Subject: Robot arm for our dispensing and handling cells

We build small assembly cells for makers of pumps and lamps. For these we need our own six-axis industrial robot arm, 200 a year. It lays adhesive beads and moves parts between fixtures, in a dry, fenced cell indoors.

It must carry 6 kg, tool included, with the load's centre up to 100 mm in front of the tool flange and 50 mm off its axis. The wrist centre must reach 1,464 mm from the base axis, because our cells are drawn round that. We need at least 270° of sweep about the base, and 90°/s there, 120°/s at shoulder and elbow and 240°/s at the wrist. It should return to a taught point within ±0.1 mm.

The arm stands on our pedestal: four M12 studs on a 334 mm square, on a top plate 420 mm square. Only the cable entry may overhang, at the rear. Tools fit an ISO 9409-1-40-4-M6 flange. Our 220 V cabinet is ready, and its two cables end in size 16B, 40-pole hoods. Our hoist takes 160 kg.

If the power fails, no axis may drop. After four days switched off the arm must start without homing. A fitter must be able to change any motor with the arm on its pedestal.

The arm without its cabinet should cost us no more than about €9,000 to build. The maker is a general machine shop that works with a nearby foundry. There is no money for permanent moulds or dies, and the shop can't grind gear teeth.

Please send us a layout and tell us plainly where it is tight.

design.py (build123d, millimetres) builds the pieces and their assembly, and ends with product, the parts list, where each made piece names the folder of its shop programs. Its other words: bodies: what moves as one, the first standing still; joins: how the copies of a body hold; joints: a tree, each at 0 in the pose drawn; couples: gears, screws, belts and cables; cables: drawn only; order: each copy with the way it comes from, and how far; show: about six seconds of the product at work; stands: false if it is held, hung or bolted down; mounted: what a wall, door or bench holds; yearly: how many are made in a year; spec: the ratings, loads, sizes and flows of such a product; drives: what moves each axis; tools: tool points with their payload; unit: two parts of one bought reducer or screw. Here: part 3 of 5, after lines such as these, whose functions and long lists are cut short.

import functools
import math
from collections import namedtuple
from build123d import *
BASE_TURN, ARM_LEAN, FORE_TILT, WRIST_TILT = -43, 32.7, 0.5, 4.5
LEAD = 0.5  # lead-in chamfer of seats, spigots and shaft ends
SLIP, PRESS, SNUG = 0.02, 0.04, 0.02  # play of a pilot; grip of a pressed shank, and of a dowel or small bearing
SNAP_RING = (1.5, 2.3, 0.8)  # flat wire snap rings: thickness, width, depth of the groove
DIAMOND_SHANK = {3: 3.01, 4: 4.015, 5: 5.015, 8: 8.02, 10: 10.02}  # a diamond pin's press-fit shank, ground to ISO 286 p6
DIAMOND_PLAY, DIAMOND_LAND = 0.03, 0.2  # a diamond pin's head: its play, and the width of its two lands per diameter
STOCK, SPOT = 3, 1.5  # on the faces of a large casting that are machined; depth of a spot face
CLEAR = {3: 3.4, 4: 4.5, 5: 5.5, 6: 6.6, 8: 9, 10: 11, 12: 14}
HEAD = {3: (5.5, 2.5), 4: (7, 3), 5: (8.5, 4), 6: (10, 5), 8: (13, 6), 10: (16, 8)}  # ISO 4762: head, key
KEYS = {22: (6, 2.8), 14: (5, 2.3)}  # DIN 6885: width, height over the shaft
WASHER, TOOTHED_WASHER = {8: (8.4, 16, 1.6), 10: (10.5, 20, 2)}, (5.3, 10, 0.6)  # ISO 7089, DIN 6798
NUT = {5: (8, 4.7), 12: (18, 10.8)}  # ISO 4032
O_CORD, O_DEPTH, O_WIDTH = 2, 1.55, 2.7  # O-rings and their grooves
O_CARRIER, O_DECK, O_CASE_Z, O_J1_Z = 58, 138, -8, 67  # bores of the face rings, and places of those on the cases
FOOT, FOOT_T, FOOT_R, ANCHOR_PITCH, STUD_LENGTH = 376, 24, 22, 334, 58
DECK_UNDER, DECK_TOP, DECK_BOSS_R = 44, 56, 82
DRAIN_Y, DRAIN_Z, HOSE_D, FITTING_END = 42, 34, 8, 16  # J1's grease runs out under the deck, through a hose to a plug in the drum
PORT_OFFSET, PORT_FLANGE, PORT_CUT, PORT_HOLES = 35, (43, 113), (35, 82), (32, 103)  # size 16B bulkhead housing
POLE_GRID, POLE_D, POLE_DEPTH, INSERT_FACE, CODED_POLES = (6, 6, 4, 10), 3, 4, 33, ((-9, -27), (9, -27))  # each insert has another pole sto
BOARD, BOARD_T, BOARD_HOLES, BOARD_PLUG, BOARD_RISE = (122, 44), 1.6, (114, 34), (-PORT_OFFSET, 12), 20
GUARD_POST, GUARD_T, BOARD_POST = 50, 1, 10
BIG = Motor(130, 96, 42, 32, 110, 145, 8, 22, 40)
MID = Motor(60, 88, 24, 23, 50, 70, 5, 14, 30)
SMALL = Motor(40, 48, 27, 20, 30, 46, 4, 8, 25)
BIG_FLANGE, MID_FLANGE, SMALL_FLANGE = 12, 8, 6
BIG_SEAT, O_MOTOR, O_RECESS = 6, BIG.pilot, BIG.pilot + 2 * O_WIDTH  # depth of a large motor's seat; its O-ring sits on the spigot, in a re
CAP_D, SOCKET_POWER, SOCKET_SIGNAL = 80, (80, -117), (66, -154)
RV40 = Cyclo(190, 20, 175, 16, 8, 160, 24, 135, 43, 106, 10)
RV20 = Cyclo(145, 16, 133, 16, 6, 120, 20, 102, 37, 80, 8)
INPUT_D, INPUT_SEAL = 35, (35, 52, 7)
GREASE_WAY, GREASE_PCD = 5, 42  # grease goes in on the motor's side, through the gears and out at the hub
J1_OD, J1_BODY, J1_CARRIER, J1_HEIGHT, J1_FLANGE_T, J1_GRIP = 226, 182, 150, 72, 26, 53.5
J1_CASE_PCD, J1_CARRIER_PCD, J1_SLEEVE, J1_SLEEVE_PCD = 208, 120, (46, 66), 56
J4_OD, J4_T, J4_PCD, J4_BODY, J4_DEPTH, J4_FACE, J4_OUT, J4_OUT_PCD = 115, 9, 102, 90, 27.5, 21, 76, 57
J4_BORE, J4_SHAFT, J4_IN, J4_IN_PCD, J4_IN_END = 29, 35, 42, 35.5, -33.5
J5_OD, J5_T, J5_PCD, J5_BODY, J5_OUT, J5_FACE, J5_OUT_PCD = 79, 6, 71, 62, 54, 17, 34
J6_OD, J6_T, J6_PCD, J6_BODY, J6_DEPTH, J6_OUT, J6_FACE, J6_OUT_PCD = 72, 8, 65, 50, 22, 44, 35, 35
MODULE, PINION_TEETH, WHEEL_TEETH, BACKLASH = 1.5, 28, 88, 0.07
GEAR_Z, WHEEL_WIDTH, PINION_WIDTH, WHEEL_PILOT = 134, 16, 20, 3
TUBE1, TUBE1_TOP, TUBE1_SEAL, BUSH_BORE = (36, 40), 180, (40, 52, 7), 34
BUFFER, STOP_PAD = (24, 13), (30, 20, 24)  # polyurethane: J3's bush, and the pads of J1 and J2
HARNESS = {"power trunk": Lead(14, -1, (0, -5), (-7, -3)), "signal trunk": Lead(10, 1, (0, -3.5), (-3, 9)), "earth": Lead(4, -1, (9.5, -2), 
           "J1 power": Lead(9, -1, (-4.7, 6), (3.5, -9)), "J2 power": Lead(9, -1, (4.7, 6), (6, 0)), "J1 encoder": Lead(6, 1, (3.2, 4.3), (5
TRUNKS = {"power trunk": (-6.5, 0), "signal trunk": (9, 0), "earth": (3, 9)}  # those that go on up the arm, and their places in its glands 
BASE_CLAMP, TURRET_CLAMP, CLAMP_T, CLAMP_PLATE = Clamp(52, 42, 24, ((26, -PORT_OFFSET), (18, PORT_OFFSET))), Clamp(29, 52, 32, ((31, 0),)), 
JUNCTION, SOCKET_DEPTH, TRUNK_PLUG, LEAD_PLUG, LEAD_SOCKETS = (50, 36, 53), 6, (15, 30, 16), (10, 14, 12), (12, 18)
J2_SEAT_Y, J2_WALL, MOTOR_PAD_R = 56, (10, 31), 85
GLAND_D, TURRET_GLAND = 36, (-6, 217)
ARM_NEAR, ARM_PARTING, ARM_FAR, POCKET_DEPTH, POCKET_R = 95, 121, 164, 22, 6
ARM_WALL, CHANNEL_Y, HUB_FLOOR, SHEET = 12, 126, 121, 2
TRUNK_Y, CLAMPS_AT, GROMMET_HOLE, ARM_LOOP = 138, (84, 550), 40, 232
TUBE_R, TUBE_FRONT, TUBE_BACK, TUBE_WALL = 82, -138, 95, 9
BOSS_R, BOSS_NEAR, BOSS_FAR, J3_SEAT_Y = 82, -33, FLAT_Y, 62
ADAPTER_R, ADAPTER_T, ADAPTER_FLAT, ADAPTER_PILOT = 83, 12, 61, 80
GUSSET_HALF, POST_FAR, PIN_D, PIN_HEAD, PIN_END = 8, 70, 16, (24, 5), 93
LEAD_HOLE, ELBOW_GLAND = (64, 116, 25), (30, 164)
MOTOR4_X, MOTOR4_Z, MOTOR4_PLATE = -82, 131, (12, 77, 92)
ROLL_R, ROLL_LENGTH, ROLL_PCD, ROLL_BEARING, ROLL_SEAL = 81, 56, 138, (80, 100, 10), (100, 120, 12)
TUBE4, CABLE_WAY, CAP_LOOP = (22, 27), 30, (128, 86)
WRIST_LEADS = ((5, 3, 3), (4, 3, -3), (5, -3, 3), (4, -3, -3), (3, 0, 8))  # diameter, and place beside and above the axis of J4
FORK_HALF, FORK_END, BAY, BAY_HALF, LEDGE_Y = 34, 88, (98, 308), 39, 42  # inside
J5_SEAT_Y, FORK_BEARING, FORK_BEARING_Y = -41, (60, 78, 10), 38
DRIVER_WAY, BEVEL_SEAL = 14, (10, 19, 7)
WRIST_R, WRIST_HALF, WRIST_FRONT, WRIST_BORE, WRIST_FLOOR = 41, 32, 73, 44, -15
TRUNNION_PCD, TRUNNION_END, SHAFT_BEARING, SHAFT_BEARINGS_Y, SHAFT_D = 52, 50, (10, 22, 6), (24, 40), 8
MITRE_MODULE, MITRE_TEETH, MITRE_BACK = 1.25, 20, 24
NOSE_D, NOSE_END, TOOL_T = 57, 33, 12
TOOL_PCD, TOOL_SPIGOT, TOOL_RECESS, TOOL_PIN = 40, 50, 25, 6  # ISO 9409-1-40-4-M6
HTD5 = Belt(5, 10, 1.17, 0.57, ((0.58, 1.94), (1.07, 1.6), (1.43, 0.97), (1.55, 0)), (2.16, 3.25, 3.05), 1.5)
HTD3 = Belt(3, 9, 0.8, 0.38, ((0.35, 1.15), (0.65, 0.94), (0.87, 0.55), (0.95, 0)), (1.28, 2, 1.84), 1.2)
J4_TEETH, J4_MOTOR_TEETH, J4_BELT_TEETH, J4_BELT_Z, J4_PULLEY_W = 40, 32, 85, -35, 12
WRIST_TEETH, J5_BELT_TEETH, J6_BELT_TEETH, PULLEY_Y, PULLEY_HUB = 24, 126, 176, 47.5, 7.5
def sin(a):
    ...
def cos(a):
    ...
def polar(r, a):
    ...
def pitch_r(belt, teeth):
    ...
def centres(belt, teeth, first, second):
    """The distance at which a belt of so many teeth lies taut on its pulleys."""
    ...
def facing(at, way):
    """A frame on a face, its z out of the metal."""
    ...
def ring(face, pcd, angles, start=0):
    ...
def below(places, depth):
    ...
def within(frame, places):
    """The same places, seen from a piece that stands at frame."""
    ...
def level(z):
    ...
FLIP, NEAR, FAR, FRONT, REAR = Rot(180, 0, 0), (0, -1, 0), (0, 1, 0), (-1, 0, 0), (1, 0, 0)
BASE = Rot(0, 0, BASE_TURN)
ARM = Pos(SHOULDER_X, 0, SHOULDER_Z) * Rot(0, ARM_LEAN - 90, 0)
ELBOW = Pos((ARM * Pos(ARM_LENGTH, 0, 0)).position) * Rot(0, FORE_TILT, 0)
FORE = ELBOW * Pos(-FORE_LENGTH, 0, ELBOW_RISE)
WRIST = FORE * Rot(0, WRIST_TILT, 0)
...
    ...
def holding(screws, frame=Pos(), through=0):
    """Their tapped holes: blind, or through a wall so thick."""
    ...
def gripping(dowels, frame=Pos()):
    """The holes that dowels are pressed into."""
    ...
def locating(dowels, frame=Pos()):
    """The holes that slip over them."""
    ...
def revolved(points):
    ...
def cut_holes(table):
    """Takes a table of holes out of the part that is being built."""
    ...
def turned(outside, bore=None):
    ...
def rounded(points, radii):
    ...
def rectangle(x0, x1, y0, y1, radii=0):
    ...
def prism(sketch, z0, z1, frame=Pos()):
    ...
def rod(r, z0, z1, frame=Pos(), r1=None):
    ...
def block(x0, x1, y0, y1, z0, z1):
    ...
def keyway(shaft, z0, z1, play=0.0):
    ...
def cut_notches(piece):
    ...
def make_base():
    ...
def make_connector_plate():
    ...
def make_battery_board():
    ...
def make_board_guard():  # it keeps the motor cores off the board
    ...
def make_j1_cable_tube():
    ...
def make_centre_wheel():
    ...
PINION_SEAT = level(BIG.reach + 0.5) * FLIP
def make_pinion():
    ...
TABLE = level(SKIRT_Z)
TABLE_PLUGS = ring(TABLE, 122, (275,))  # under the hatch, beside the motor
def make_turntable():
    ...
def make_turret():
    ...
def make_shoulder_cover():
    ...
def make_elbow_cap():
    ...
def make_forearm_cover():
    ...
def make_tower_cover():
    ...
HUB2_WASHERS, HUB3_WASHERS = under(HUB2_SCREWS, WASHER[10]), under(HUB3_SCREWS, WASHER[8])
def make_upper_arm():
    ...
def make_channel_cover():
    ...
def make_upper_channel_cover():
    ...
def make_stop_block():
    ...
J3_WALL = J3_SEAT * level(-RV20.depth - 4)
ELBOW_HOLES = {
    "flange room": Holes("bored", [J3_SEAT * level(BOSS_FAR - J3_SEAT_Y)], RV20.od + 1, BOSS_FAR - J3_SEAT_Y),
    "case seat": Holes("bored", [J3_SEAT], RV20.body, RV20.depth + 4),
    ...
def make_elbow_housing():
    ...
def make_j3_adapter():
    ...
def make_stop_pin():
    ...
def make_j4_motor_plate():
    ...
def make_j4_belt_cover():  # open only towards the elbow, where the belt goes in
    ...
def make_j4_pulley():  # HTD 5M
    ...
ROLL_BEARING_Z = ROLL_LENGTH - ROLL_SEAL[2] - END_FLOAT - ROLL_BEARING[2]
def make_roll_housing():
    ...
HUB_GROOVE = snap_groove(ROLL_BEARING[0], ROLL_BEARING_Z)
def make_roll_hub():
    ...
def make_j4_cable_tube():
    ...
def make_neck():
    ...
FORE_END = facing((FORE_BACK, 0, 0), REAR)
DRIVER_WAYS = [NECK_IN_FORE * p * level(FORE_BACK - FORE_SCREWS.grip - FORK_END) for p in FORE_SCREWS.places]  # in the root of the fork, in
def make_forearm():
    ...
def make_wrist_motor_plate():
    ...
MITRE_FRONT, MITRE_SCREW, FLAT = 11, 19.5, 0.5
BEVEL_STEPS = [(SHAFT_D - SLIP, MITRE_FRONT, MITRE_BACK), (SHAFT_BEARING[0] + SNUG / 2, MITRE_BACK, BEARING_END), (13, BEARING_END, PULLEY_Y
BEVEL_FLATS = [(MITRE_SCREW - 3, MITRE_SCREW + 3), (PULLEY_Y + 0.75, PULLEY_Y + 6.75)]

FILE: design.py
def shaft_flat(z0, z1):
    return block(SHAFT_D / 2 - FLAT, SHAFT_D, -SHAFT_D, SHAFT_D, z0, z1)


def make_bevel_shaft():
    with BuildPart() as shaft:
        add(turned(BEVEL_STEPS))
        add([shaft_flat(*z) for z in BEVEL_FLATS], mode=Mode.SUBTRACT)
    return shaft.part


TOOL_STEPS = [(NOSE_D, 0, TOOL_T - 4), (TOOL_SPIGOT - SLIP, TOOL_T - 4, TOOL_T)]
TOOL_BORE = [(8, 0, TOOL_T - 6), (TOOL_RECESS, TOOL_T - 6, TOOL_T)]
TOOL_HOLES = {"screw holes": passing(TOOL_SCREWS, TOOL_T - TOOL_SCREWS.grip, wide=6), "tool threads": Holes("tapped", ring(level(TOOL_T), TOOL_PCD, 4, 45), 6, TOOL_T, True),
              "pin hole": Holes("reamed", ring(level(TOOL_T), TOOL_PCD, (270,)), TOOL_PIN, 7), "dowel hole": gripping(TOOL_DOWEL)}


def make_tool_flange():
    with BuildPart() as flange:
        add(turned(TOOL_STEPS, TOOL_BORE))
        cut_holes(TOOL_HOLES)
        cut_notches("Tool flange")
    return flange.part


# ================================================================ bought: screws, bearings, seals
def hexagon(across):
    with BuildSketch() as sketch:
        RegularPolygon(across / 2, 6, major_radius=False)
    return sketch.sketch


@functools.cache
def make_cap_screw(m, length):  # ISO 4762
    head, key = HEAD[m]
    with BuildPart() as screw:
        add(revolved([(0, -length), (m / 2 - 0.4, -length), (m / 2, 0.4 - length), (m / 2, 0), (head / 2, 0), (head / 2, 0.9 * m), (head / 2 - 0.1 * m, m), (0, m)]))
        add(prism(hexagon(key), 0.45 * m, m), mode=Mode.SUBTRACT)
    return screw.part


@functools.cache
def make_set_screw(m, length):  # ISO 4026, and the grease plugs
    with BuildPart() as screw:
        add(revolved([(0, -length), (0.32 * m, -length), (m / 2, 0.18 * m - length), (m / 2, 0), (0, 0)]))
        add(prism(hexagon(m / 2), -0.4 * m, 0), mode=Mode.SUBTRACT)
    return screw.part


@functools.cache
def make_sleeve(bore, outside, length):  # washers, dowels, studs, buffers
    with BuildPart() as sleeve:
        add(turned([(outside, 0, length)]) if length > 3 else rod(outside / 2, 0, length))
        if bore:
            add(rod(bore / 2, 0, length), mode=Mode.SUBTRACT)
    return sleeve.part


@functools.cache
def make_diamond_pin(d, length):  # a round shank, and a head that bears on two lands across x
    r, land, shank = (d - DIAMOND_PLAY) / 2, DIAMOND_LAND * d / 2, DIAMOND_SHANK[d] / 2
    waist = land + r * math.tan(math.radians(30))
    with BuildPart() as pin:
        add(turned([(2 * r, 0, length)]))
        with BuildSketch():
            Polygon((land, -r), (waist, 0), (land, r), (-land, r), (-waist, 0), (-land, -r), align=None)
        extrude(amount=length, mode=Mode.INTERSECT)
        add(revolved([(0, 0), (shank - LEAD, 0), (shank, LEAD), (shank, length / 2), (0, length / 2)]))
    return pin.part


@functools.cache
def make_nut(m):  # ISO 4032
    with BuildPart() as nut:
        extrude(hexagon(NUT[m][0]), NUT[m][1])
        Hole(m / 2)
    return nut.part


@functools.cache
def make_post(length):  # hexagon standoff M3, male and female
    with BuildPart() as post:
        extrude(hexagon(5.5), length)
        add(rod(1.5, -6, 0))
        add(rod(1.5, length - 7, length), mode=Mode.SUBTRACT)
    return post.part


def make_stop_pad():
    with BuildPart() as pad:
        extrude(rectangle(-STOP_PAD[0] / 2, STOP_PAD[0] / 2, -STOP_PAD[1] / 2, STOP_PAD[1] / 2, 5), STOP_PAD[2], taper=4)
        cut_holes({"screws": passing(PAD_SCREWS, STOP_PAD[2] - PAD_SCREWS.grip)})
    return pad.part


def make_hose_fitting():
    with BuildPart() as fitting:
        add([rod(4, -6, 0), prism(hexagon(12), 0, FITTING_END)])
        add(rod(2.5, -6, FITTING_END), mode=Mode.SUBTRACT)
    return fitting.part


def make_hose_elbow():
    drop = DRAIN.position.Z - DRAIN_Z
    leg = facing((0, 0, drop), NEAR)
    with BuildPart() as fitting:
        add([rod(4, -6, 0), rod(6.5, 0, drop + 7), rod(5.5, 0, FITTING_END, leg)])
        add([rod(2.5, -6, drop + 3), rod(2.4, 0, FITTING_END, leg)], mode=Mode.SUBTRACT)
    return fitting.part


@functools.cache
def make_bearing_ring(size, inner):
    bore, outside, width = size
    wall, ball = (outside - bore) * 0.16, (outside - bore) * 0.14
    with BuildPart() as race:
        add(rod(bore / 2 + wall, 0, width) if inner else rod(outside / 2, 0, width))
        add(rod(bore / 2 if inner else bore / 2 + wall + 0.05, 0, width), mode=Mode.SUBTRACT)
        with Locations(level(width / 2)):  # the row of balls goes with the outer ring and runs in the inner ring's groove
            Torus((bore + outside) / 4, ball + 0.05 * inner, mode=Mode.SUBTRACT if inner else Mode.ADD)
        if not inner:  # the seals lie a little below the faces
            add([rod(outside / 2 - wall, z, z + 0.3) for z in (0, width - 0.3)], mode=Mode.SUBTRACT)
    return race.part


def make_snap_ring(groove):
    d, _, z = groove
    with BuildPart() as snap:
        with BuildSketch(Plane.XY.offset(z)):
            Circle(d / 2 + SNAP_RING[1])
            Circle(d / 2, mode=Mode.SUBTRACT)
            Rectangle(d, 3, align=(Align.MIN, Align.CENTER), mode=Mode.SUBTRACT)
        extrude(amount=-SNAP_RING[0])
    return snap.part


@functools.cache
def make_shaft_seal(size):  # DIN 3760 A, its oil side on top
    r, h, w = size[0] / 2, (size[1] - size[0]) / 2, size[2]
    case = [(0.93, 0), (1, 0.1), (1, 0.9), (0.93, 1), (0.76, 1), (0.72, 0.95), (0.72, 0.28)]
    lip = [(0.3, 0.28), (0.25, 0.42), (0.4, 0.6), (0.36, 0.88), (0.23, 0.95), (0, 0.72), (0.2, 0.28), (0.22, 0)]
    return revolved([(r + a * h, b * w) for a, b in case] + [(r + a * w, b * w) for a, b in lip])


@functools.cache
def make_o_ring(bore):
    with BuildPart() as seal:
        Torus((bore + O_CORD) / 2, O_CORD / 2)
    return seal.part


def o_bore(body):
    return round(body - 2 * O_DEPTH)


def o_groove(body, z):
    return rod(body / 2 + 1, z - O_WIDTH / 2, z + O_WIDTH / 2) - rod(o_bore(body) / 2, z - O_WIDTH, z + O_WIDTH)


# ================================================================ bought: servo motors with brake and encoder
def motor_section(m):
    """The body's outline: a square with its corners relieved for the screws; the large frame has cooling fins."""
    half, corner = m.frame / 2, m.pcd / 2 * cos(45)
    with BuildSketch() as section:
        Rectangle(m.frame, m.frame)
        if m is BIG:
            with GridLocations(2 * half + 6, 2 * half + 6, 2, 2):
                RectangleRounded(2 * (half - corner + 13), 2 * (half - corner + 13), 9, mode=Mode.SUBTRACT)
            with PolarLocations(half, 4):
                with GridLocations(1, 9, 1, 8):
                    Rectangle(12, 4.5, mode=Mode.SUBTRACT)
        else:
            with GridLocations(2 * corner + 3, 2 * corner + 3, 2, 2):
                Circle(m.screw * 1.5, mode=Mode.SUBTRACT)
    return section.sketch


def motor_flange(m):
    return {BIG: BIG_FLANGE, MID: MID_FLANGE, SMALL: SMALL_FLANGE}[m]


@functools.cache
def make_motor_stator(m):
    with BuildPart() as stator:
        with BuildSketch():
            Rectangle(m.frame, m.frame)
            Circle(m.pcd / 2 + 1.3 * m.screw, mode=Mode.INTERSECT)
        extrude(amount=-motor_flange(m))
        add([prism(motor_section(m), 0.6 - m.body, -motor_flange(m)), rod(0.42 * m.frame, -m.body, 1 - m.body), turned([(m.pilot - SLIP, -1, 5 if m is BIG else 2.5)])])
        add([rod(0.24 * m.frame + 0.5, 9 - m.body, -9), rod(m.shaft / 2 + 1.55, -m.body, 5)], mode=Mode.SUBTRACT)
        cut_holes({"flange": Holes("drilled", ring(Pos(), m.pcd, 4, 45), CLEAR[m.screw], motor_flange(m), True)})
        if m is MID:
            add(prism(rectangle(-12, 12, m.frame / 2 - 1, m.frame / 2 + 11, 3), 1 - m.body, 36 - m.body))  # lead box
    return stator.part


SOCKET_D = {SOCKET_POWER: 24, SOCKET_SIGNAL: 18}


def socket_frame(socket):
    return facing((socket[0], 0, socket[1]), REAR)


@functools.cache
def make_motor_brake(m):
    back = -m.body - m.brake
    with BuildPart() as brake:
        add(prism(motor_section(m), back, -m.body))
        if m is BIG:
            add([block(50, SOCKET_POWER[0] - 10, -20, 20, back + 2, -m.body - 2), rod(SOCKET_D[SOCKET_POWER] / 2, -11, 0, socket_frame(SOCKET_POWER))])
        if m is SMALL:
            add(block(m.frame / 2 - 1, m.frame / 2 + 9, -7, 7, back + 6, -m.body - 3))  # power plug
        add([rod(0.3 * m.frame + 0.5, back + 6, back + 12), rod(m.shaft / 2 + 1.55, back, -m.body)], mode=Mode.SUBTRACT)
    return brake.part


@functools.cache
def make_motor_encoder(m):
    front = -m.body - m.brake
    with BuildPart() as encoder:
        add(rod(CAP_D / 2, front - m.encoder, front) if m is BIG else prism(motor_section(m), front - m.encoder, front))
        chamfer(encoder.faces().sort_by(Axis.Z)[0].edges(), m.frame / 50)
        if m is BIG:
            add([block(30, SOCKET_SIGNAL[0] - 8, -21, 21, front - m.encoder + 2, front), rod(SOCKET_D[SOCKET_SIGNAL] / 2, -9, 0, socket_frame(SOCKET_SIGNAL))])
        if m is SMALL:
            add(block(m.frame / 2 - 1, m.frame / 2 + 9, -7, 7, front - m.encoder + 4, front - 2))  # encoder plug
        add(rod(0.22 * m.frame + 0.5, front - 12, front), mode=Mode.SUBTRACT)
    return encoder.part


@functools.cache
def make_motor_rotor(m):
    """Shaft with its key or flat, magnet drum, brake disc and code disc."""
    back = -m.body - m.brake
    with BuildPart() as rotor:
        add(turned([(0.44 * m.frame, back - 10, back - 8), (m.shaft + 3, back - 8, back + 7), (0.6 * m.frame, back + 7, back + 11), (m.shaft + 3, back + 11, 10 - m.body),
                    (0.48 * m.frame, 10 - m.body, -10), (m.shaft + 3, -10, 5 if m is BIG else 2.5), (m.shaft, 5 if m is BIG else 2.5, m.reach)]))
        add(shaft_flat(5, m.reach), mode=Mode.SUBTRACT) if m is SMALL else add(keyway(m.shaft, 12, m.reach - 3, 0.01))
        if m is BIG:
            add(rod(3, m.reach - 18, m.reach), mode=Mode.SUBTRACT)
    return rotor.part


PLUG_LENGTH = {SOCKET_POWER: 34, SOCKET_SIGNAL: 30}


@functools.cache
def make_motor_plug(socket):
    d = SOCKET_D[socket]
    with BuildPart() as plug:
        add(turned([(d + 8, -7, 8), (d + 2, 8, PLUG_LENGTH[socket] - 10), (d - 4, PLUG_LENGTH[socket] - 10, PLUG_LENGTH[socket])]))
        add(rod(d / 2, -7, 0), mode=Mode.SUBTRACT)
    return plug.part


POWER_OUT, SIGNAL_OUT = (82, 32), (58, 50, 16)  # where the angled plugs' glands stand


def make_j3_power_plug():
    with BuildPart() as plug:
        add(turned([(43, -7, 24), (40, 24, 34), (36, 34, 56), (28, 56, 64), (30, 64, 98)]))
        chamfer(plug.edges().sort_by(Axis.Z)[-1], 0.3)
        gland = facing((0, 0, POWER_OUT[0]), FAR)
        add([rod(12, 0, 20, gland), prism(hexagon(22), 20, POWER_OUT[1], gland)])
        add(rod(SOCKET_D[SOCKET_POWER] / 2, -7, 0), mode=Mode.SUBTRACT)
    return plug.part


def make_j3_encoder_plug():
    with BuildPart() as plug:
        add(turned([(30, -7, 14), (28, 14, 34), (26, 34, SIGNAL_OUT[0])]))
        leg = facing((0, 0, SIGNAL_OUT[0]), REAR)
        add([turned([(28, -12, 26), (30, 26, 40), (22, 40, SIGNAL_OUT[1] + 9)]).moved(leg), rod(7, 0, SIGNAL_OUT[2], facing((SIGNAL_OUT[1], 0, SIGNAL_OUT[0]), FAR))])
        add(rod(SOCKET_D[SOCKET_SIGNAL] / 2, -7, 0), mode=Mode.SUBTRACT)
    return plug.part


# ================================================================ bought: reducers
RUN = 0.1  # gap between the parts of a unit that turn in each other
MAIN_BEARING_W = 10


def main_bearing_z(c):
    return (2 - c.depth, c.face - 9 - MAIN_BEARING_W - 2)


@functools.cache
def make_main_bearing(carrier):
    with BuildPart() as bearing:
        add(rod(carrier / 2 + 6, 0, MAIN_BEARING_W))
        Hole(carrier / 2 + RUN / 2)
    return bearing.part


def make_cycloidal_case(c, screws):
    with BuildPart() as case:
        add(turned([(c.body - SLIP, -c.depth, 0), (c.od, 0, c.t), (c.body, c.t, c.face - 9)]))
        add([rod(c.out / 2 + RUN, -c.depth, c.face), o_groove(c.body, O_CASE_Z), *[rod(c.out / 2 + 6, z, z + MAIN_BEARING_W) for z in main_bearing_z(c)]], mode=Mode.SUBTRACT)
        cut_holes({"flange": passing(screws)})
    return case.part


def carrier_threads(c):
    return Holes("tapped", ring(level(c.face), c.out_pcd, 8, 22.5), c.out_screw, 18, True)


def make_cycloidal_carrier(c, dowel, seat):
    with BuildPart() as carrier:
        add(turned([(c.out - SLIP, 1 - c.depth, c.face)], [(INPUT_D + 2 * RUN, 1 - c.depth, 12), (BIG.shaft + 2 * RUN, 12, c.face - 4), (48, c.face - 4, c.face)]))
        cut_holes({"output": carrier_threads(c), "dowel": locating(dowel, seat.inverse()), "grease": Holes("drilled", ring(level(c.face - 4), GREASE_PCD, 2), GREASE_WAY, c.face + c.depth, True)})
    return carrier.part

def make_input_gear(c, motor_face):
    with BuildPart() as gear:
        add(turned([(INPUT_D, motor_face + 6.5, 8), (BIG.shaft, 8, c.face - 14)]))
        add([rod(BIG.shaft / 2, motor_face, motor_face + BIG.reach), keyway(BIG.shaft, motor_face, motor_face + BIG.reach)], mode=Mode.SUBTRACT)
        cut_holes({"end": passing(INPUT_SCREWS, c.face - motor_face, level(motor_face))})
    return gear.part


J1_CASE_THREADS = Holes("tapped", ring(level(J1_HEIGHT), J1_CASE_PCD, 8, 22.5), 8, 20, True)
J1_SLEEVE_THREADS = Holes("tapped", ring(level(GEAR_Z - DECK_TOP), J1_SLEEVE_PCD, 6), 4, 9, True)
J1_BEARINGS_Z = (10, 48)


def make_j1_case():
    with BuildPart() as case:
        add(turned([(J1_BODY, 8, J1_HEIGHT - J1_FLANGE_T), (J1_OD - SLIP, J1_HEIGHT - J1_FLANGE_T, J1_HEIGHT)], [(J1_CARRIER + 2 * RUN, 8, J1_HEIGHT - 10), (192, J1_HEIGHT - 10, J1_HEIGHT)]))
        add([o_groove(J1_OD, O_J1_Z), *[rod(J1_CARRIER / 2 + 6, z, z + MAIN_BEARING_W) for z in J1_BEARINGS_Z]], mode=Mode.SUBTRACT)
        cut_holes({"flange": J1_CASE_THREADS})
    return case.part


def make_j1_carrier():
    with BuildPart() as carrier:
        add(turned([(J1_CARRIER - SLIP, 0, J1_HEIGHT - 10)], [(J1_SLEEVE[0], 0, 5), (J1_SLEEVE[1] + 8 + RUN, 5, 15 + RUN), (J1_SLEEVE[1] + RUN, 15 + RUN, J1_HEIGHT - 10)]))
        cut_holes({"through": passing(CARRIER_SCREWS, 10, J1_SEAT.inverse()), "grease": Holes("drilled", [Pos(0, DRAIN_Y, J1_HEIGHT)], GREASE_WAY, J1_HEIGHT, True)})
    return carrier.part


def make_j1_sleeve():
    with BuildPart() as sleeve:
        add(turned([(J1_SLEEVE[1] + 8, 5 + RUN, 15), (J1_SLEEVE[1] - SLIP, 15, GEAR_Z - DECK_TOP)], [(J1_SLEEVE[0], 5 + RUN, GEAR_Z - DECK_TOP)]))
        cut_holes({"end": J1_SLEEVE_THREADS})
    return sleeve.part


J4_OUT_THREADS = Holes("tapped", ring(level(J4_FACE), J4_OUT_PCD, 12), 4, 7, True)
J4_IN_THREADS = Holes("tapped", ring(level(J4_IN_END) * FLIP, J4_IN_PCD, 6), 3, 5.5, True)
J5_OUT_THREADS = Holes("tapped", below(WRIST_SCREWS.places, WRIST_SCREWS.grip), 4, 7, True)
J6_OUT_THREADS = Holes("tapped", below(TOOL_SCREWS.places, TOOL_SCREWS.grip - J6_FACE), 3, 6.5, True)


def make_j4_housing():
    with BuildPart() as housing:
        add(turned([(J4_BODY - SLIP, -J4_DEPTH, 0), (J4_OD - SLIP, 0, J4_T), (J4_BODY, J4_T, J4_FACE - 1)], [(J4_SHAFT + RUN, -J4_DEPTH, 2), (J4_OUT + RUN, 2, J4_FACE - 1)]))
        cut_holes({"flange": passing(J4_SCREWS)})
    return housing.part


def make_j4_output():
    with BuildPart() as output:
        add(turned([(J4_OUT, 2 + RUN, J4_FACE)], [(J4_SHAFT + RUN, 2 + RUN, J4_FACE)]))
        cut_holes({"output": J4_OUT_THREADS, "dowels": locating(HUB4_DOWELS)})
    return output.part


def make_j4_wave_generator():
    with BuildPart() as shaft:
        add(turned([(J4_IN - SLIP, J4_IN_END, -J4_DEPTH - 0.4), (J4_SHAFT, -J4_DEPTH - 0.4, J4_FACE + 1)], [(J4_BORE, J4_IN_END, J4_FACE + 1)]))
        cut_holes({"end": J4_IN_THREADS})
    return shaft.part


def make_j5_housing():
    nose = -J5_SEAT_Y - FORK_HALF + 1
    with BuildPart() as housing:
        add(turned([(J5_OD, -J5_T, 0), (J5_BODY - SLIP, 0, nose)], [(12 + RUN, -J5_T, -3), (J5_OUT + RUN, -3, nose)]))
        cut_holes({"flange": passing(J5_SCREWS)})
    return housing.part


def make_j5_output():
    with BuildPart() as output:
        add(turned([(J5_OUT - SLIP, RUN - 3, J5_FACE)]))
        add(rod(21 + RUN, -3, 7), mode=Mode.SUBTRACT)
        cut_holes({"output": J5_OUT_THREADS, "dowel": locating(WRIST_DOWEL, J5_SEAT.inverse())})
    return output.part


def make_j5_wave_generator():
    hub = -PULLEY_Y - J5_SEAT_Y
    with BuildPart() as shaft:
        add(turned([(SHAFT_D, hub - 19.5, hub), (12, hub, -2), (42, -2, 6)]))
        add(shaft_flat(hub - 19.5, hub - 0.5), mode=Mode.SUBTRACT)
    return shaft.part


def make_j6_housing():
    with BuildPart() as housing:
        add(turned([(J6_BODY - SLIP, -J6_DEPTH, 0), (J6_OD, 0, J6_T), (NOSE_D, J6_T, NOSE_END)], [(12 + RUN, -J6_DEPTH, 4), (J6_OUT + RUN, 4, NOSE_END)]))
        add([block(s * WRIST_HALF - 5 + 5 * s, s * WRIST_HALF + 5 + 5 * s, -40, 40, 0, J6_T) for s in (1, -1)] + [o_groove(J6_BODY, O_CASE_Z)], mode=Mode.SUBTRACT)
        cut_holes({"flange": passing(J6_SCREWS)})
        cut_notches("J6 reducer housing")
    return housing.part


def make_j6_output():
    with BuildPart() as output:
        add(turned([(J6_OUT, 4 + RUN, J6_FACE), (8 - SLIP, J6_FACE, J6_FACE + 4)]))
        add(rod(17 + RUN, 4, 20), mode=Mode.SUBTRACT)
        cut_holes({"output": J6_OUT_THREADS, "dowel": locating(TOOL_DOWEL, level(J6_FACE))})
    return output.part


def make_j6_wave_generator():
    """Built about the wrist centre, like the mitre gear that it carries."""
    seat = WRIST_FRONT - J6_T
    with BuildPart() as shaft:
        add(turned([(SHAFT_D - SLIP, MITRE_FRONT, MITRE_BACK), (12, MITRE_BACK, seat + 5), (34, seat + 5, seat + 15)]))
        add(shaft_flat(*BEVEL_FLATS[0]), mode=Mode.SUBTRACT)
    return shaft.part


# ================================================================ bought: belts, pulleys, mitre gears
def belt_point(belt, first, second, span, s, h):
    """The point that lies s along the loop, clockwise from the top of the first pulley, and h outside the pitch line."""
    r1, r2 = pitch_r(belt, first), pitch_r(belt, second)
    a = math.asin((r1 - r2) / span)
    run, wrap = span * math.cos(a), r2 * (math.pi - 2 * a)
    if s < run:
        return (r1 + h) * math.sin(a) + s * math.cos(a), (r1 + h) * math.cos(a) - s * math.sin(a)
    if s < run + wrap:
        t = math.pi / 2 - a - (s - run) / r2
        return span + (r2 + h) * math.cos(t), (r2 + h) * math.sin(t)
    s -= run + wrap
    if s < run:
        return span + (r2 + h) * math.sin(a) - s * math.cos(a), -(r2 + h) * math.cos(a) - s * math.sin(a)
    t = a - math.pi / 2 - (s - run) / r1
    return (r1 + h) * math.cos(t), (r1 + h) * math.sin(t)


def make_belt(belt, teeth, first, second):
    span = centres(belt, teeth, first, second)
    at = functools.partial(belt_point, belt, first, second, span)
    half = [(u, -belt.land - depth) for u, depth in belt.tooth]
    inside = [at((k * belt.pitch + u) % (teeth * belt.pitch), h) for k in range(teeth) for u, h in [(-u, h) for u, h in half[::-1]] + half]
    a = math.degrees(math.asin((pitch_r(belt, first) - pitch_r(belt, second)) / span))
    r1, r2 = (pitch_r(belt, n) + belt.back for n in (first, second))
    top1, top2 = polar(r1, 90 - a), (span + r2 * sin(a), r2 * cos(a))
    with BuildPart() as loop:
        with BuildLine() as back:
            Line(top1, top2)
            ThreePointArc(top2, (span + r2, 0), (top2[0], -top2[1]))
            Line((top2[0], -top2[1]), (top1[0], -top1[1]))
            ThreePointArc((top1[0], -top1[1]), (-r1, 0), top1)
        add(prism(Face(back.wire(), [Wire.make_polygon(inside)]), -belt.width / 2, belt.width / 2))
    return loop.part


def pulley_face(belt):
    return belt.width + 1.3


def pulley_mid(belt, hub):
    return hub + belt.flange + pulley_face(belt) / 2


def pulley_screw(belt, hub, bore):
    """Where the set screw's tip bears: on the key, or on the flat."""
    return facing((bore / 2 + KEYS[bore][1] - 0.05 if bore in KEYS else bore / 2 - FLAT, 0, hub / 2 or pulley_mid(belt, hub)), REAR)


@functools.cache
def make_pulley(belt, teeth, hub, bore):
    r, (depth, mouth, root), face = pitch_r(belt, teeth) - belt.land, belt.groove, hub + belt.flange
    groove = [(r, -mouth / 2), (r - 0.6 * depth, -root / 2), (r - depth, -root / 4), (r - depth, root / 4), (r - 0.6 * depth, root / 2), (r, mouth / 2)]
    outline = [polar(x, 360 * k / teeth + math.degrees(y / x)) for k in range(teeth) for x, y in groove]
    with BuildPart() as pulley:
        add([prism(Face(Wire.make_polygon(outline)), face, face + pulley_face(belt)), *[rod(r + 2.2, z, z + belt.flange) for z in (hub, face + pulley_face(belt))]])
        if hub:
            add(rod(bore, 0, hub))
        add([rod(bore / 2, 0, 40), rod(2, -1, 30, pulley_screw(belt, hub, bore)) & block(0, 40, -3, 3, 0, hub or 40)], mode=Mode.SUBTRACT)
        if bore in KEYS:
            add(keyway(bore, 0, 40), mode=Mode.SUBTRACT)
    return pulley.part


MITRE_SCREW_SEAT = facing((SHAFT_D / 2 - FLAT, 0, MITRE_SCREW), REAR)


def make_mitre_gear():
    """Straight bevel teeth on a cone of 45 degrees, its apex at the origin."""
    m, r = MITRE_MODULE, MITRE_MODULE * MITRE_TEETH / 2
    cone, toe = r / cos(45), 0.7
    involute = lambda radius: math.sqrt(max((radius / (cone * cos(20))) ** 2 - 1, 0)) - math.acos(min(cone * cos(20) / radius, 1))
    half = lambda h: (cone + h) * ((math.pi * m / 4 - 0.04) / cone + involute(cone) - involute(cone + h))
    heel = [Vector(r + h * cos(45), s * half(h), r - h * cos(45)) for s in (1, -1) for h in [f * m for f in (-1.6, -0.8, -0.3, 0.2, 0.6, 1)][::s]]
    root = (r - 1.25 * m * cos(45), r + 1.25 * m * cos(45))
    with BuildPart() as gear:
        add(revolved([(SHAFT_D / 2, root[1] * toe), (root[0] * toe, root[1] * toe), root, (10, 15), (10, MITRE_BACK - 1), (6.5, MITRE_BACK - 1), (6.5, MITRE_BACK), (SHAFT_D / 2, MITRE_BACK)]))
        tooth = Solid.make_loft([Wire.make_polygon([p * f for p in heel]) for f in (toe + 0.02, 0.99)], ruled=True)
        with PolarLocations(0, MITRE_TEETH):
            add(tooth)
        add(rod(2, -1, 10, MITRE_SCREW_SEAT), mode=Mode.SUBTRACT)
    return gear.part


# ================================================================ bought: connectors and cable fittings
def make_connector_housing():
    with BuildPart() as housing:
        with BuildSketch():
            RectangleRounded(*PORT_FLANGE, 5)
            with GridLocations(*PORT_HOLES, 2, 2):
                Circle(CLEAR[4] / 2, mode=Mode.SUBTRACT)
        extrude(amount=5)
        with BuildSketch():
            RectangleRounded(PORT_FLANGE[0], 93, 7)
        extrude(amount=28)
        add([rod(2.5, -24.5, 24.5, facing((0, y, 15), REAR)) for y in (-24, 24)])  # the levers' pivots
        add([prism(rectangle(-17.5, 17.5, -40, 40, 5), 12, 28), prism(rectangle(-14.5, 14.5, -34, 34, 8), 0, 12)], mode=Mode.SUBTRACT)
    return housing.part


def make_connector_insert():
    with BuildPart() as insert:
        add(prism(rectangle(-14.5, 14.5, -34, 34, 8), -18, INSERT_FACE))
        with Locations((0, 0, INSERT_FACE)):
            with GridLocations(*POLE_GRID):
                Hole(POLE_D / 2, POLE_DEPTH)
    return insert.part


def make_connector_lever():
    cheek = rounded([(18, 9), (30, 9), (46, 22), (53, 24), (53, 27), (47, 33), (34, 40), (28, 36), (18, 21)], 1)
    with BuildPart() as lever:
        add([prism(cheek, x, x + 1.5, facing((0, 0, 0), REAR)) for x in (21.8, -23.3)])
        add([block(-23, 23, 41, 47.5, 29, 32), prism(rounded([(46, 29.5), (57, 17), (63, 17), (63, 19), (58, 19), (48, 31)], 0), -11, 11, facing((0, 0, 0), REAR))])
        add([block(x - 1.2, x + 1.2, 56, 63, 18, 21) for x in range(-8, 9, 4)])  # thumb ribs
        add(rod(2.5, -25, 25, facing((0, 24, 15), REAR)), mode=Mode.SUBTRACT)
    return lever.part


def make_gland():
    with BuildPart() as gland:
        add([rod(GLAND_D / 2, -11, 0), prism(hexagon(40), 0, 5), rod(19, 5, 20), rod(19, 20, 24, r1=16)])
        add([rod(HARNESS[name].d / 2, -11, 24, Pos(side, -over)) for name, (side, over) in TRUNKS.items()], mode=Mode.SUBTRACT)
    return gland.part


def make_grommet(hole, panel):
    r = hole / 2
    return revolved([(r - 2, -3), (r + 1.5, -3), (r + 2.5, 0), (r, 0), (r, panel), (r + 2.5, panel), (r + 1.5, panel + 3), (r - 2, panel + 3)])


@functools.cache
def make_blanking_plug(hole):
    r = hole / 2 + 0.2
    return revolved([(0, 0), (r - 2, 0), (r - 2, -7), (r - LEAD, -7), (r, -6), (r, 0), (r + 1, 0), (r + 0.5, 1), (0, 1)])


def make_tube_bush():
    r, seat, rim = BUSH_BORE / 2, (TUBE1[0] + PRESS) / 2, TUBE1[1] / 2 - 0.3
    with BuildPart() as bush:
        add(revolved([(r, -8), (seat, -8), (seat, 0), (rim, 0), (rim, 2.5), (r, 2.5)]))
        fillet(bush.faces().sort_by(Axis.Z)[-1].inner_wires()[0].edges(), 2)
    return bush.part


def make_cable_grip(bore, length, leads):
    with BuildPart() as grip:
        add(turned([(bore + 0.7, 0, length)]))
        add([rod(d / 2, 0, length, Pos(x, y)) for d, x, y in leads], mode=Mode.SUBTRACT)
    return grip.part


LUG_END, LUG_RISE = 18, 4.5


def make_ring_terminal():
    with BuildPart() as terminal:
        add([rod(5, 0, 1), block(0, 6.5, -2.5, 2.5, 0, 1), block(5.3, 6.5, -2.5, 2.5, 0, 5), rod(2.5, 5.5, LUG_END, facing((0, 0, LUG_RISE), REAR))])
        add(rod(2.65, 0, 1), mode=Mode.SUBTRACT)
    return terminal.part


def make_cable_clamp():
    with BuildPart() as clamp:
        extrude(rectangle(-CLAMP_T / 2, CLAMP_T / 2, -25, 25, 4), CLAMP_SCREWS.grip)
        add([rod(HARNESS[name].d / 2, -CLAMP_T, CLAMP_T, facing((0, -side, TRUNK_Y - CHANNEL_Y - 2 + over), REAR)) for name, (side, over) in TRUNKS.items()], mode=Mode.SUBTRACT)
        cut_holes({"screws": passing(CLAMP_SCREWS)})
    return clamp.part


def make_harness_clamp(c, screws):
    with BuildPart() as clamp:
        extrude(rectangle(-c.half, c.half, -CLAMP_T / 2, CLAMP_T / 2, 4), c.high)
        add([rod(d / 2, -CLAMP_T, CLAMP_T, facing((x, 0, c.rise), FAR)) for d, x in c.bores], mode=Mode.SUBTRACT)
        cut_holes({"screws": passing(screws), "plate": holding(screws, through=CLAMP_PLATE)})
    return clamp.part


def plug_nose(size, play=0.0):
    """What of a plug enters its socket; the cut corner is its key."""
    x, y = size[0] / 2 - 1 + play, size[1] / 2 - 1 + play
    return prism(rounded([(-x, -y), (x, -y), (x, y - 3), (x - 3, y), (-x, y)], 0), -SOCKET_DEPTH, 0)


@functools.cache
def make_harness_plug(size):
    with BuildPart() as plug:
        extrude(rectangle(-size[0] / 2, size[0] / 2, -size[1] / 2, size[1] / 2, 1.5), size[2])
        add(plug_nose(size, SNUG))
    return plug.part


def make_junction_block():
    with BuildPart() as junction:
        extrude(rectangle(-JUNCTION[0] / 2, JUNCTION[0] / 2, -JUNCTION[1] / 2, JUNCTION[1] / 2, 2), JUNCTION[2])
        extrude(rectangle(-38, 38, -8, 8, 3), JUNCTION_SCREWS.grip)
        for size, sockets in ((TRUNK_PLUG, TRUNK_SOCKETS), (LEAD_PLUG, MOTOR_SOCKETS)):
            add([p * plug_nose(size) for p in within(JUNCTION_SEAT, sockets)], mode=Mode.SUBTRACT)
        cut_holes({"screws": passing(JUNCTION_SCREWS)})
    return junction.part


# ================================================================ assembly
PANEL = BASE * BOX
J2_ARM = ARM * HUBS[0] * level(J2_SEAT_Y)
J3_ARM = ARM * HUBS[1] * level(J3_SEAT_Y)
J3_MOTOR = ELBOW * ADAPTER
J4 = ELBOW * J4_SEAT
J6 = WRIST * J6_SEAT
# what turns stands so that its teeth mesh
WHEEL_SPIN = Rot(0, 0, 180 / WHEEL_TEETH)
J4_LEAN = math.degrees(math.asin((pitch_r(HTD5, J4_TEETH) - pitch_r(HTD5, J4_MOTOR_TEETH)) / J4_SPAN))
J4_INPUT = J4 * Rot(0, 0, J4_BELT_ANGLE + 90 - J4_LEAN)
J4_ROTOR = ELBOW * J4_MOTOR * Rot(0, 0, J4_BELT_ANGLE + 90 - J4_LEAN + math.degrees(J4_SPAN * cos(J4_LEAN) / pitch_r(HTD5, J4_MOTOR_TEETH)))
J4_MOTOR_PULLEY = J4_ROTOR * level(MOTOR4_X - TUBE_FRONT + J4_BELT_Z - pulley_mid(HTD5, 0))
J6_INPUT = WRIST * facing((0, 0, 0), FRONT) * Rot(0, 0, -WRIST_TILT)
MITRES = [FORE * TRUNNION, J6_INPUT]
WRIST_PULLEYS = [FORE * SIDE[s] * Pos(x, 0, PULLEY_Y) for s in SIDE for x in (0, WRIST_SPAN[s])]
BIG_MOTORS = {"J1": J1_MOTOR, "J2": J2_MOTOR, "J3": J3_MOTOR}
STOP_PADS = J1_PADS + J2_PADS
EARTHS = [BASE * BASE_EARTH, TURRET_EARTH, ARM * ARM_EARTH, ELBOW * ELBOW_EARTH, FORE * FORE_EARTH]
END_SCREW = Screws(6, 16, 2.5, [level(BIG.reach + 2.5)])

# every set of screws: its sizes and places, the frames in which it stands, and its body
SCREW_SETS = {
    "Panel screw": (PLATE_SCREWS, [PANEL], "base"),
    "Connector screw": (PORT_SCREWS, [PANEL], "base"),
    "Board screw": (BOARD_SCREWS, [PANEL], "base"),
    "Base earth screw": (EARTH_SCREW, [EARTHS[0]], "base"),
    "Turret earth screw": (EARTH_SCREW, [EARTHS[1]], "turret"),
    "Arm earth screw": (EARTH_SCREW, [EARTHS[2]], "upper arm"),
    "Elbow earth screw": (EARTH_SCREW, [EARTHS[3]], "elbow"),
    "Forearm earth screw": (EARTH_SCREW, [EARTHS[4]], "forearm"),
    "J1 carrier screw": (CARRIER_SCREWS, [BASE], "base"),
    "Centre wheel screw": (WHEEL_SCREWS, [WHEEL_SPIN], "J1 input"),
    "Pinion screw": (END_SCREW, [J1_MOTOR], "J1 rotor"),
    "Turntable screw": (TABLE_SCREWS, [Pos()], "turret"),
    "J1 motor screw": (BIG_SCREWS, [J1_MOTOR], "turret"),
    "Base clamp screw": (BASE_CLAMP_SCREWS, [BASE * BASE_CLAMP_SEAT], "base"),
    "Turret clamp screw": (TURRET_CLAMP_SCREWS, [TURRET_CLAMP_SEAT], "turret"),
    "Stop pad screw": (PAD_SCREWS, STOP_PADS, "turret"),
    "Skirt screw": (SKIRT_SCREWS, [Pos()], "turret"),
    "J2 case screw": (J2_SCREWS, [J2_SEAT], "turret"),
    "J2 motor screw": (BIG_SCREWS, [J2_MOTOR], "turret"),
    "J2 input screw": (INPUT_SCREWS, [J2_MOTOR], "J2 rotor"),
    "Shoulder cover screw": (PEAR_SCREWS, [PEAR], "turret"),
    "Tower cover screw": (LID_SCREW_SET, [LID], "turret"),
    "J2 hub screw": (HUB2_SCREWS, [ARM], "upper arm"),
    "J3 hub screw": (HUB3_SCREWS, [ARM], "upper arm"),
    "Stop block screw": (BLOCK_SCREWS, [ARM * BLOCK_SEAT], "upper arm"),
    "Cable clamp screw": (CLAMP_SCREWS, [ARM * seat for seat in CLAMP_SEATS], "upper arm"),
    "Channel cover screw": (CHANNEL_SCREWS, [ARM * ARM_BACK], "upper arm"),
    "J3 case screw": (J3_SCREWS, [ELBOW * J3_SEAT], "elbow"),
    "J3 motor screw": (J3_MOTOR_SCREWS, [J3_MOTOR], "elbow"),
    "J3 input screw": (INPUT_SCREWS, [J3_MOTOR], "J3 rotor"),
    "J4 housing screw": (J4_SCREWS, [J4], "elbow"),
    "Roll housing screw": (ROLL_SCREWS, [J4], "elbow"),
    "J4 motor screw": (MOTOR4_SCREWS, [ELBOW * J4_MOTOR], "elbow"),
    "J4 plate screw": (PLATE4_SCREWS, [ELBOW * J4_MOTOR], "elbow"),
    "Belt cover screw": (BELT_COVER_SCREWS, [ELBOW * BELT_COVER_SEAT], "elbow"),
    "Elbow junction screw": (JUNCTION_SCREWS, [ELBOW * JUNCTION_SEAT], "elbow"),
    "Elbow cap screw": (CAP_SCREWS, [ELBOW * CAP], "elbow"),
    "J4 pulley screw": (PULLEY4_SCREWS, [J4_INPUT], "J4 input"),
    "Roll hub screw": (HUB4_SCREWS, [J4], "forearm"),
    "Neck screw": (NECK_SCREWS, [ELBOW * NECK], "forearm"),
    "Forearm screw": (FORE_SCREWS, [ELBOW * NECK], "forearm"),
    "J5 housing screw": (J5_SCREWS, [FORE * J5_SEAT], "forearm"),
    "J5 motor screw": (SMALL_SCREWS, [FORE * WRIST_MOTOR[-1]], "forearm"),
    "J6 motor screw": (SMALL_SCREWS, [FORE * WRIST_MOTOR[1]], "forearm"),
    "J5 plate screw": (LEDGE_SCREWS, [FORE * WRIST_MOTOR[-1]], "forearm"),
    "J6 plate screw": (LEDGE_SCREWS, [FORE * WRIST_MOTOR[1]], "forearm"),
    "Near cover screw": (COVER_SCREWS, [FORE * COVERS[-1]], "forearm"),
    "Far cover screw": (COVER_SCREWS, [FORE * COVERS[1]], "forearm"),
    "Wrist screw": (WRIST_SCREWS, [WRIST * J5_SEAT], "wrist"),
    "Trunnion screw": (TRUNNION_SCREWS, [WRIST * TRUNNION], "wrist"),
    "J6 housing screw": (J6_SCREWS, [J6], "wrist"),
    "Tool flange screw": (TOOL_SCREWS, [WRIST * TOOL], "flange"),
}
# every set of dowels: its sizes and places, their frame, the piece that they are pressed into, and its body
DOWEL_SETS = {
    "Dowel": (SKIRT_DOWELS._replace(places=SKIRT_DOWELS.places[:1]), Pos(), "Turntable", "turret"),
    "Skirt diamond pin": (SKIRT_DOWELS._replace(places=SKIRT_DOWELS.places[1:], diamond=True), Pos(), "Turntable", "turret"),
    "J2 dowel": (HUB2_DOWEL, ARM, "Upper arm", "upper arm"),
    "J3 dowel": (HUB3_DOWEL, ARM, "Upper arm", "upper arm"),
    "J4 dowel": (HUB4_DOWELS._replace(places=HUB4_DOWELS.places[:1]), J4, "Roll hub", "forearm"),
    "J4 diamond pin": (HUB4_DOWELS._replace(places=HUB4_DOWELS.places[1:], diamond=True), J4, "Roll hub", "forearm"),
    "Neck dowel": (NECK_DOWEL, ELBOW * NECK, "Roll hub", "forearm"),
    "Forearm dowel": (FORE_DOWEL, ELBOW * NECK, "Neck", "forearm"),
    "J5 dowel": (WRIST_DOWEL, WRIST, "Wrist body", "wrist"),
    "J6 dowel": (TOOL_DOWEL, WRIST * TOOL, "Tool flange", "flange"),
}


def dowelled(name):
    dowels, frame, *_ = DOWEL_SETS[name]
    pin = make_diamond_pin(dowels.d, dowels.length) if dowels.diamond else make_sleeve(0, dowels.d, dowels.length)
    return [frame * p * pin for p in below(dowels.places, dowels.length / 2)]


def screw_places(name):
    screws, frames, _ = SCREW_SETS[name]
    return [frame * p for frame in frames for p in screws.places]


def screwed(name):
    screws = SCREW_SETS[name][0]
    return [p * make_cap_screw(screws.m, screws.length) for p in screw_places(name)]


if __name__ == "__main__":
    housing, insert, lever, bush, pad = make_connector_housing(), make_connector_insert(), make_connector_lever(), make_tube_bush(), make_stop_pad()
    cover, plate, mitre, gland, grommet, clamp = make_forearm_cover(), make_wrist_motor_plate(), make_mitre_gear(), make_gland(), make_grommet(GROMMET_HOLE, SHEET), make_cable_clamp()
    terminal, lower_half, upper_half = make_ring_terminal(), make_channel_cover(), make_upper_channel_cover()
    assembly = Compound(children=[
        BASE * make_base(),  # Base-1
        *[BASE * p * level(-FOOT_T) * make_sleeve(0, 12, STUD_LENGTH) for p in ANCHORS],  # Anchor stud
        *[BASE * p * level(-SPOT) * make_nut(12) for p in ANCHORS],  # Anchor nut
        PANEL * make_connector_plate(),  # Connector plate-1
        *[PANEL * p * housing for p in PORTS],  # Connector housing
        *[PANEL * p * insert for p in PORTS],  # Connector insert
        *[PANEL * p * Rot(0, 0, a) * lever for p in PORTS for a in (0, 180)],  # Connector lever
        *[PANEL * p * Pos(*pole, INSERT_FACE - POLE_DEPTH) * make_sleeve(0, POLE_D + PRESS, POLE_DEPTH) for p, pole in zip(PORTS, CODED_POLES)],  # Coding pin
        *[PANEL * p * make_post(GUARD_POST) for p in POSTS],  # Guard post
        PANEL * Pos(0, BOARD_RISE, -GUARD_POST - GUARD_T) * make_board_guard(),  # Board guard-1
        *[PANEL * p * level(GUARD_POST + GUARD_T) * make_post(BOARD_POST) for p in POSTS],  # Board post
        PANEL * BOARD_SEAT * make_battery_board(),  # Battery board-1
        BASE * J1_SEAT * make_j1_cable_tube(),  # J1 cable tube-1
        *[p * bush for p in TUBE_MOUTHS],  # Tube bush
        BASE * BASE_CLAMP_SEAT * make_harness_clamp(BASE_CLAMP, BASE_CLAMP_SCREWS),  # J1 cable clamp-1
        BASE * DRAIN * make_hose_elbow(),  # Drain elbow-1
        BASE * DRAIN_INLET * make_hose_fitting(),  # Drain fitting-1
        BASE * DRAIN_PORT * make_set_screw(8, 6),  # J1 drain plug-1
        *[p * terminal for p in EARTHS],  # Earth terminal
        *[p * level(1) * make_sleeve(*TOOTHED_WASHER) for p in EARTHS],  # Earth washer
        J1_SEAT * level(O_CORD / 2 - O_DEPTH) * make_o_ring(O_DECK),  # Deck O-ring-1

        *[ARM * p * level(O_CORD / 2 - O_DEPTH) * make_o_ring(O_CARRIER) for p in HUB_SEATS],  # Carrier O-ring
        BASE * J1_SEAT * make_j1_carrier(),  # J1 reducer carrier-1
        J1_SEAT * make_j1_case(),  # J1 reducer case-1
        *[J1_SEAT * level(z) * make_main_bearing(J1_CARRIER) for z in J1_BEARINGS_Z],  # J1 reducer bearing
        J1_SEAT * level(O_J1_Z) * make_o_ring(o_bore(J1_OD)),  # J1 O-ring-1
        WHEEL_SPIN * J1_SEAT * make_j1_sleeve(),  # J1 reducer input-1
        WHEEL_SPIN * level(GEAR_Z) * make_centre_wheel(),  # Centre wheel-1
        TABLE * make_turntable(),  # Turntable-1
        TABLE * FLIP * make_shaft_seal(TUBE1_SEAL),  # J1 seal-1
        *[p * pad for p in STOP_PADS],  # Stop pad
        *dowelled("Dowel"),  # Dowel
        *dowelled("Skirt diamond pin"),  # Skirt diamond pin
        *dowelled("J2 dowel"),  # J2 dowel
        *dowelled("J3 dowel"),  # J3 dowel
        *dowelled("J4 dowel"),  # J4 dowel
        *dowelled("J4 diamond pin"),  # J4 diamond pin
        *dowelled("Neck dowel"),  # Neck dowel
        *dowelled("Forearm dowel"),  # Forearm dowel
        *dowelled("J5 dowel"),  # J5 dowel
        *dowelled("J6 dowel"),  # J6 dowel
        *[p * make_set_screw(8, 8) for p in TABLE_PLUGS],  # J1 grease plug
        J1_MOTOR * make_motor_stator(BIG),  # J1 motor stator-1
        J1_MOTOR * make_motor_brake(BIG),  # J1 motor brake-1
        J1_MOTOR * make_motor_encoder(BIG),  # J1 motor encoder-1
        J1_MOTOR * make_motor_rotor(BIG),  # J1 motor rotor-1
        J1_MOTOR * PINION_SEAT * make_pinion(),  # Pinion-1
        J1_MOTOR * level(BIG.reach + 0.5) * make_sleeve(6.6, 30, 2),  # Pinion washer-1
        *[m * level(O_DEPTH - O_CORD / 2) * make_o_ring(O_MOTOR) for m in BIG_MOTORS.values()],  # Motor O-ring
        *[m * socket_frame(SOCKET_POWER) * make_motor_plug(SOCKET_POWER) for m in (J1_MOTOR, J2_MOTOR)],  # Power plug
        *[m * socket_frame(SOCKET_SIGNAL) * make_motor_plug(SOCKET_SIGNAL) for m in (J1_MOTOR, J2_MOTOR)],  # Encoder plug
        TURRET_CLAMP_SEAT * make_harness_clamp(TURRET_CLAMP, TURRET_CLAMP_SCREWS),  # Turret cable clamp-1
        *[p * level(-1) * make_set_screw(8, 8) for p in (J2_PORT, ELBOW * J3_PORT)],  # Inlet grease plug
        Pos() * make_turret(),  # Turret-1
        *[p * gland for p in (TURRET_PORT, ELBOW * ELBOW_PORT)],  # Gland
        LID * make_tower_cover(),  # Tower cover-1
        PEAR * make_shoulder_cover(),  # Shoulder cover-1
        J2_SEAT * level(J2_WALL[1] - J2_SEAT_Y - INPUT_SEAL[2]) * make_shaft_seal(INPUT_SEAL),  # Input seal-1
        J2_SEAT * make_cycloidal_case(RV40, J2_SCREWS),  # J2 reducer case-1
        *[J2_SEAT * level(z) * make_main_bearing(RV40.out) for z in main_bearing_z(RV40)],  # J2 reducer bearing
        J2_ARM * make_cycloidal_carrier(RV40, HUB2_DOWEL, HUBS[0] * level(J2_SEAT_Y)),  # J2 reducer carrier-1
        J2_MOTOR * level(J2_SEAT_Y - J2_WALL[0]) * make_input_gear(RV40, J2_WALL[0] - J2_SEAT_Y),  # J2 reducer input-1
        J2_SEAT * level(O_CASE_Z) * make_o_ring(o_bore(RV40.body)),  # J2 O-ring-1
        J2_MOTOR * make_motor_stator(BIG),  # J2 motor stator-1
        J2_MOTOR * make_motor_brake(BIG),  # J2 motor brake-1
        J2_MOTOR * make_motor_encoder(BIG),  # J2 motor encoder-1
        J2_MOTOR * make_motor_rotor(BIG),  # J2 motor rotor-1
        ARM * make_upper_arm(),  # Upper arm-1
        ARM * BLOCK_SEAT * make_stop_block(),  # Stop block-1
        *[ARM * p * make_set_screw(8, 8) for p in HUB_PLUGS],  # Hub grease plug
        *[ARM * seat * clamp for seat in CLAMP_SEATS],  # Cable clamp
        *[ARM * p * make_sleeve(*WASHER[10]) for p in HUB2_WASHERS.places],  # J2 hub washer
        *[ARM * p * make_sleeve(*WASHER[8]) for p in HUB3_WASHERS.places],  # J3 hub washer
        *[ARM * p * lower_half for p in COVER_HALVES],  # Channel cover
        *[ARM * p * upper_half for p in COVER_HALVES],  # Upper channel cover
        *[ARM * hub * level(ARM_FAR) * grommet for hub in HUBS],  # Grommet
        J3_ARM * make_cycloidal_carrier(RV20, HUB3_DOWEL, HUBS[1] * level(J3_SEAT_Y)),  # J3 reducer carrier-1
        ELBOW * J3_SEAT * make_cycloidal_case(RV20, J3_SCREWS),  # J3 reducer case-1
        *[ELBOW * J3_SEAT * level(z) * make_main_bearing(RV20.out) for z in main_bearing_z(RV20)],  # J3 reducer bearing
        ELBOW * J3_SEAT * make_input_gear(RV20, BOSS_NEAR - ADAPTER_T - J3_SEAT_Y),  # J3 reducer input-1
        ELBOW * J3_SEAT * level(O_CASE_Z) * make_o_ring(o_bore(RV20.body)),  # J3 O-ring-1
        ELBOW * J3_WALL * level(-INPUT_SEAL[2]) * make_shaft_seal(INPUT_SEAL),  # Input seal-2
        ELBOW * make_elbow_housing(),  # Elbow housing-1
        J3_MOTOR * make_j3_adapter(),  # J3 adapter-1
        J3_MOTOR * make_motor_stator(BIG),  # J3 motor stator-1
        J3_MOTOR * make_motor_brake(BIG),  # J3 motor brake-1
        J3_MOTOR * make_motor_encoder(BIG),  # J3 motor encoder-1
        J3_MOTOR * make_motor_rotor(BIG),  # J3 motor rotor-1
        J3_MOTOR * socket_frame(SOCKET_POWER) * make_j3_power_plug(),  # J3 power plug-1
        J3_MOTOR * socket_frame(SOCKET_SIGNAL) * make_j3_encoder_plug(),  # J3 encoder plug-1
        ELBOW * PIN_SEAT * make_stop_pin(),  # Stop pin-1
        ELBOW * PIN_SEAT * level(-GUSSET_HALF - PIN_END) * make_sleeve(PIN_D, *BUFFER),  # Buffer-1
        ELBOW * JUNCTION_SEAT * make_junction_block(),  # Elbow junction block-1
        ELBOW * TRUNK_SOCKETS[0] * make_harness_plug(TRUNK_PLUG),  # Power trunk plug-1
        ELBOW * TRUNK_SOCKETS[1] * make_harness_plug(TRUNK_PLUG),  # Signal trunk plug-1
        *[ELBOW * p * make_harness_plug(LEAD_PLUG) for p in MOTOR_SOCKETS],  # Lead plug
        ELBOW * LEAD_PORT * level(-TUBE_WALL - 1) * make_grommet(LEAD_HOLE[2], TUBE_WALL + 1),  # Lead grommet-1
        *[ELBOW * p * make_blanking_plug(CLEAR[6]) for p in ELBOW_HOLES["side tooling holes"].places],  # Tooling hole plug
        ELBOW * CAP * make_elbow_cap(),  # Elbow cap-1
        ELBOW * J4_MOTOR * make_j4_motor_plate(),  # J4 motor plate-1
        ELBOW * BELT_COVER_SEAT * make_j4_belt_cover(),  # J4 belt cover-1
        *[ELBOW * J4_MOTOR * p * make_nut(5) for p in MOTOR4_NUTS],  # J4 motor nut
        ELBOW * J4_MOTOR * make_motor_stator(MID),  # J4 motor stator-1
        ELBOW * J4_MOTOR * make_motor_brake(MID),  # J4 motor brake-1
        ELBOW * J4_MOTOR * make_motor_encoder(MID),  # J4 motor encoder-1
        J4_ROTOR * make_motor_rotor(MID),  # J4 motor rotor-1
        J4_MOTOR_PULLEY * make_pulley(HTD5, J4_MOTOR_TEETH, 0, MID.shaft),  # J4 motor pulley-1
        J4_MOTOR_PULLEY * pulley_screw(HTD5, 0, MID.shaft) * level(10) * make_set_screw(4, 10),  # J4 set screw-1
        J4 * level(J4_BELT_Z) * Rot(0, 0, J4_BELT_ANGLE) * make_belt(HTD5, J4_BELT_TEETH, J4_TEETH, J4_MOTOR_TEETH),  # J4 belt-1
        J4_INPUT * make_j4_pulley(),  # J4 pulley-1
        J4_INPUT * make_j4_wave_generator(),  # J4 reducer input-1
        J4 * make_j4_housing(),  # J4 reducer housing-1
        J4 * make_j4_output(),  # J4 reducer output-1
        J4 * make_roll_housing(),  # Roll housing-1
        *[J4 * p * level(-2) * make_set_screw(6, 6) for p in ROLL_PLUGS],  # J4 grease plug
        J4 * level(ROLL_BEARING_Z) * make_bearing_ring(ROLL_BEARING, False),  # Roll bearing outer ring-1
        J4 * level(ROLL_BEARING_Z) * make_bearing_ring(ROLL_BEARING, True),  # Roll bearing inner ring-1
        J4 * level(ROLL_LENGTH) * FLIP * make_shaft_seal(ROLL_SEAL),  # Roll seal-1
        J4 * make_roll_hub(),  # Roll hub-1
        J4 * make_snap_ring(HUB_GROOVE),  # Roll snap ring-1
        J4 * make_j4_cable_tube(),  # J4 cable tube-1
        ELBOW * NECK * make_neck(),  # Neck-1
        FORE * make_forearm(),  # Forearm-1
        FORE * FORE_END * level(-14) * make_cable_grip(CABLE_WAY, 10, WRIST_LEADS),  # J4 cable clamp-1
        *[FORE * p * make_blanking_plug(DRIVER_WAY) for p in DRIVER_WAYS],  # Blanking plug
        *[FORE * COVERS[s] * cover for s in SIDE],  # Forearm cover
        *[FORE * WRIST_MOTOR[s] * plate for s in SIDE],  # Wrist motor plate
        FORE * WRIST_MOTOR[-1] * make_motor_stator(SMALL),  # J5 motor stator-1
        FORE * WRIST_MOTOR[-1] * make_motor_brake(SMALL),  # J5 motor brake-1
        FORE * WRIST_MOTOR[-1] * make_motor_encoder(SMALL),  # J5 motor encoder-1
        FORE * WRIST_MOTOR[-1] * make_motor_rotor(SMALL),  # J5 motor rotor-1
        FORE * WRIST_MOTOR[1] * make_motor_stator(SMALL),  # J6 motor stator-1
        FORE * WRIST_MOTOR[1] * make_motor_brake(SMALL),  # J6 motor brake-1
        FORE * WRIST_MOTOR[1] * make_motor_encoder(SMALL),  # J6 motor encoder-1
        FORE * WRIST_MOTOR[1] * make_motor_rotor(SMALL),  # J6 motor rotor-1
        *[p * make_pulley(HTD3, WRIST_TEETH, PULLEY_HUB, SHAFT_D) for p in WRIST_PULLEYS],  # Wrist pulley
        *[p * pulley_screw(HTD3, PULLEY_HUB, SHAFT_D) * level(4) * make_set_screw(4, 4) for p in WRIST_PULLEYS],  # Pulley set screw
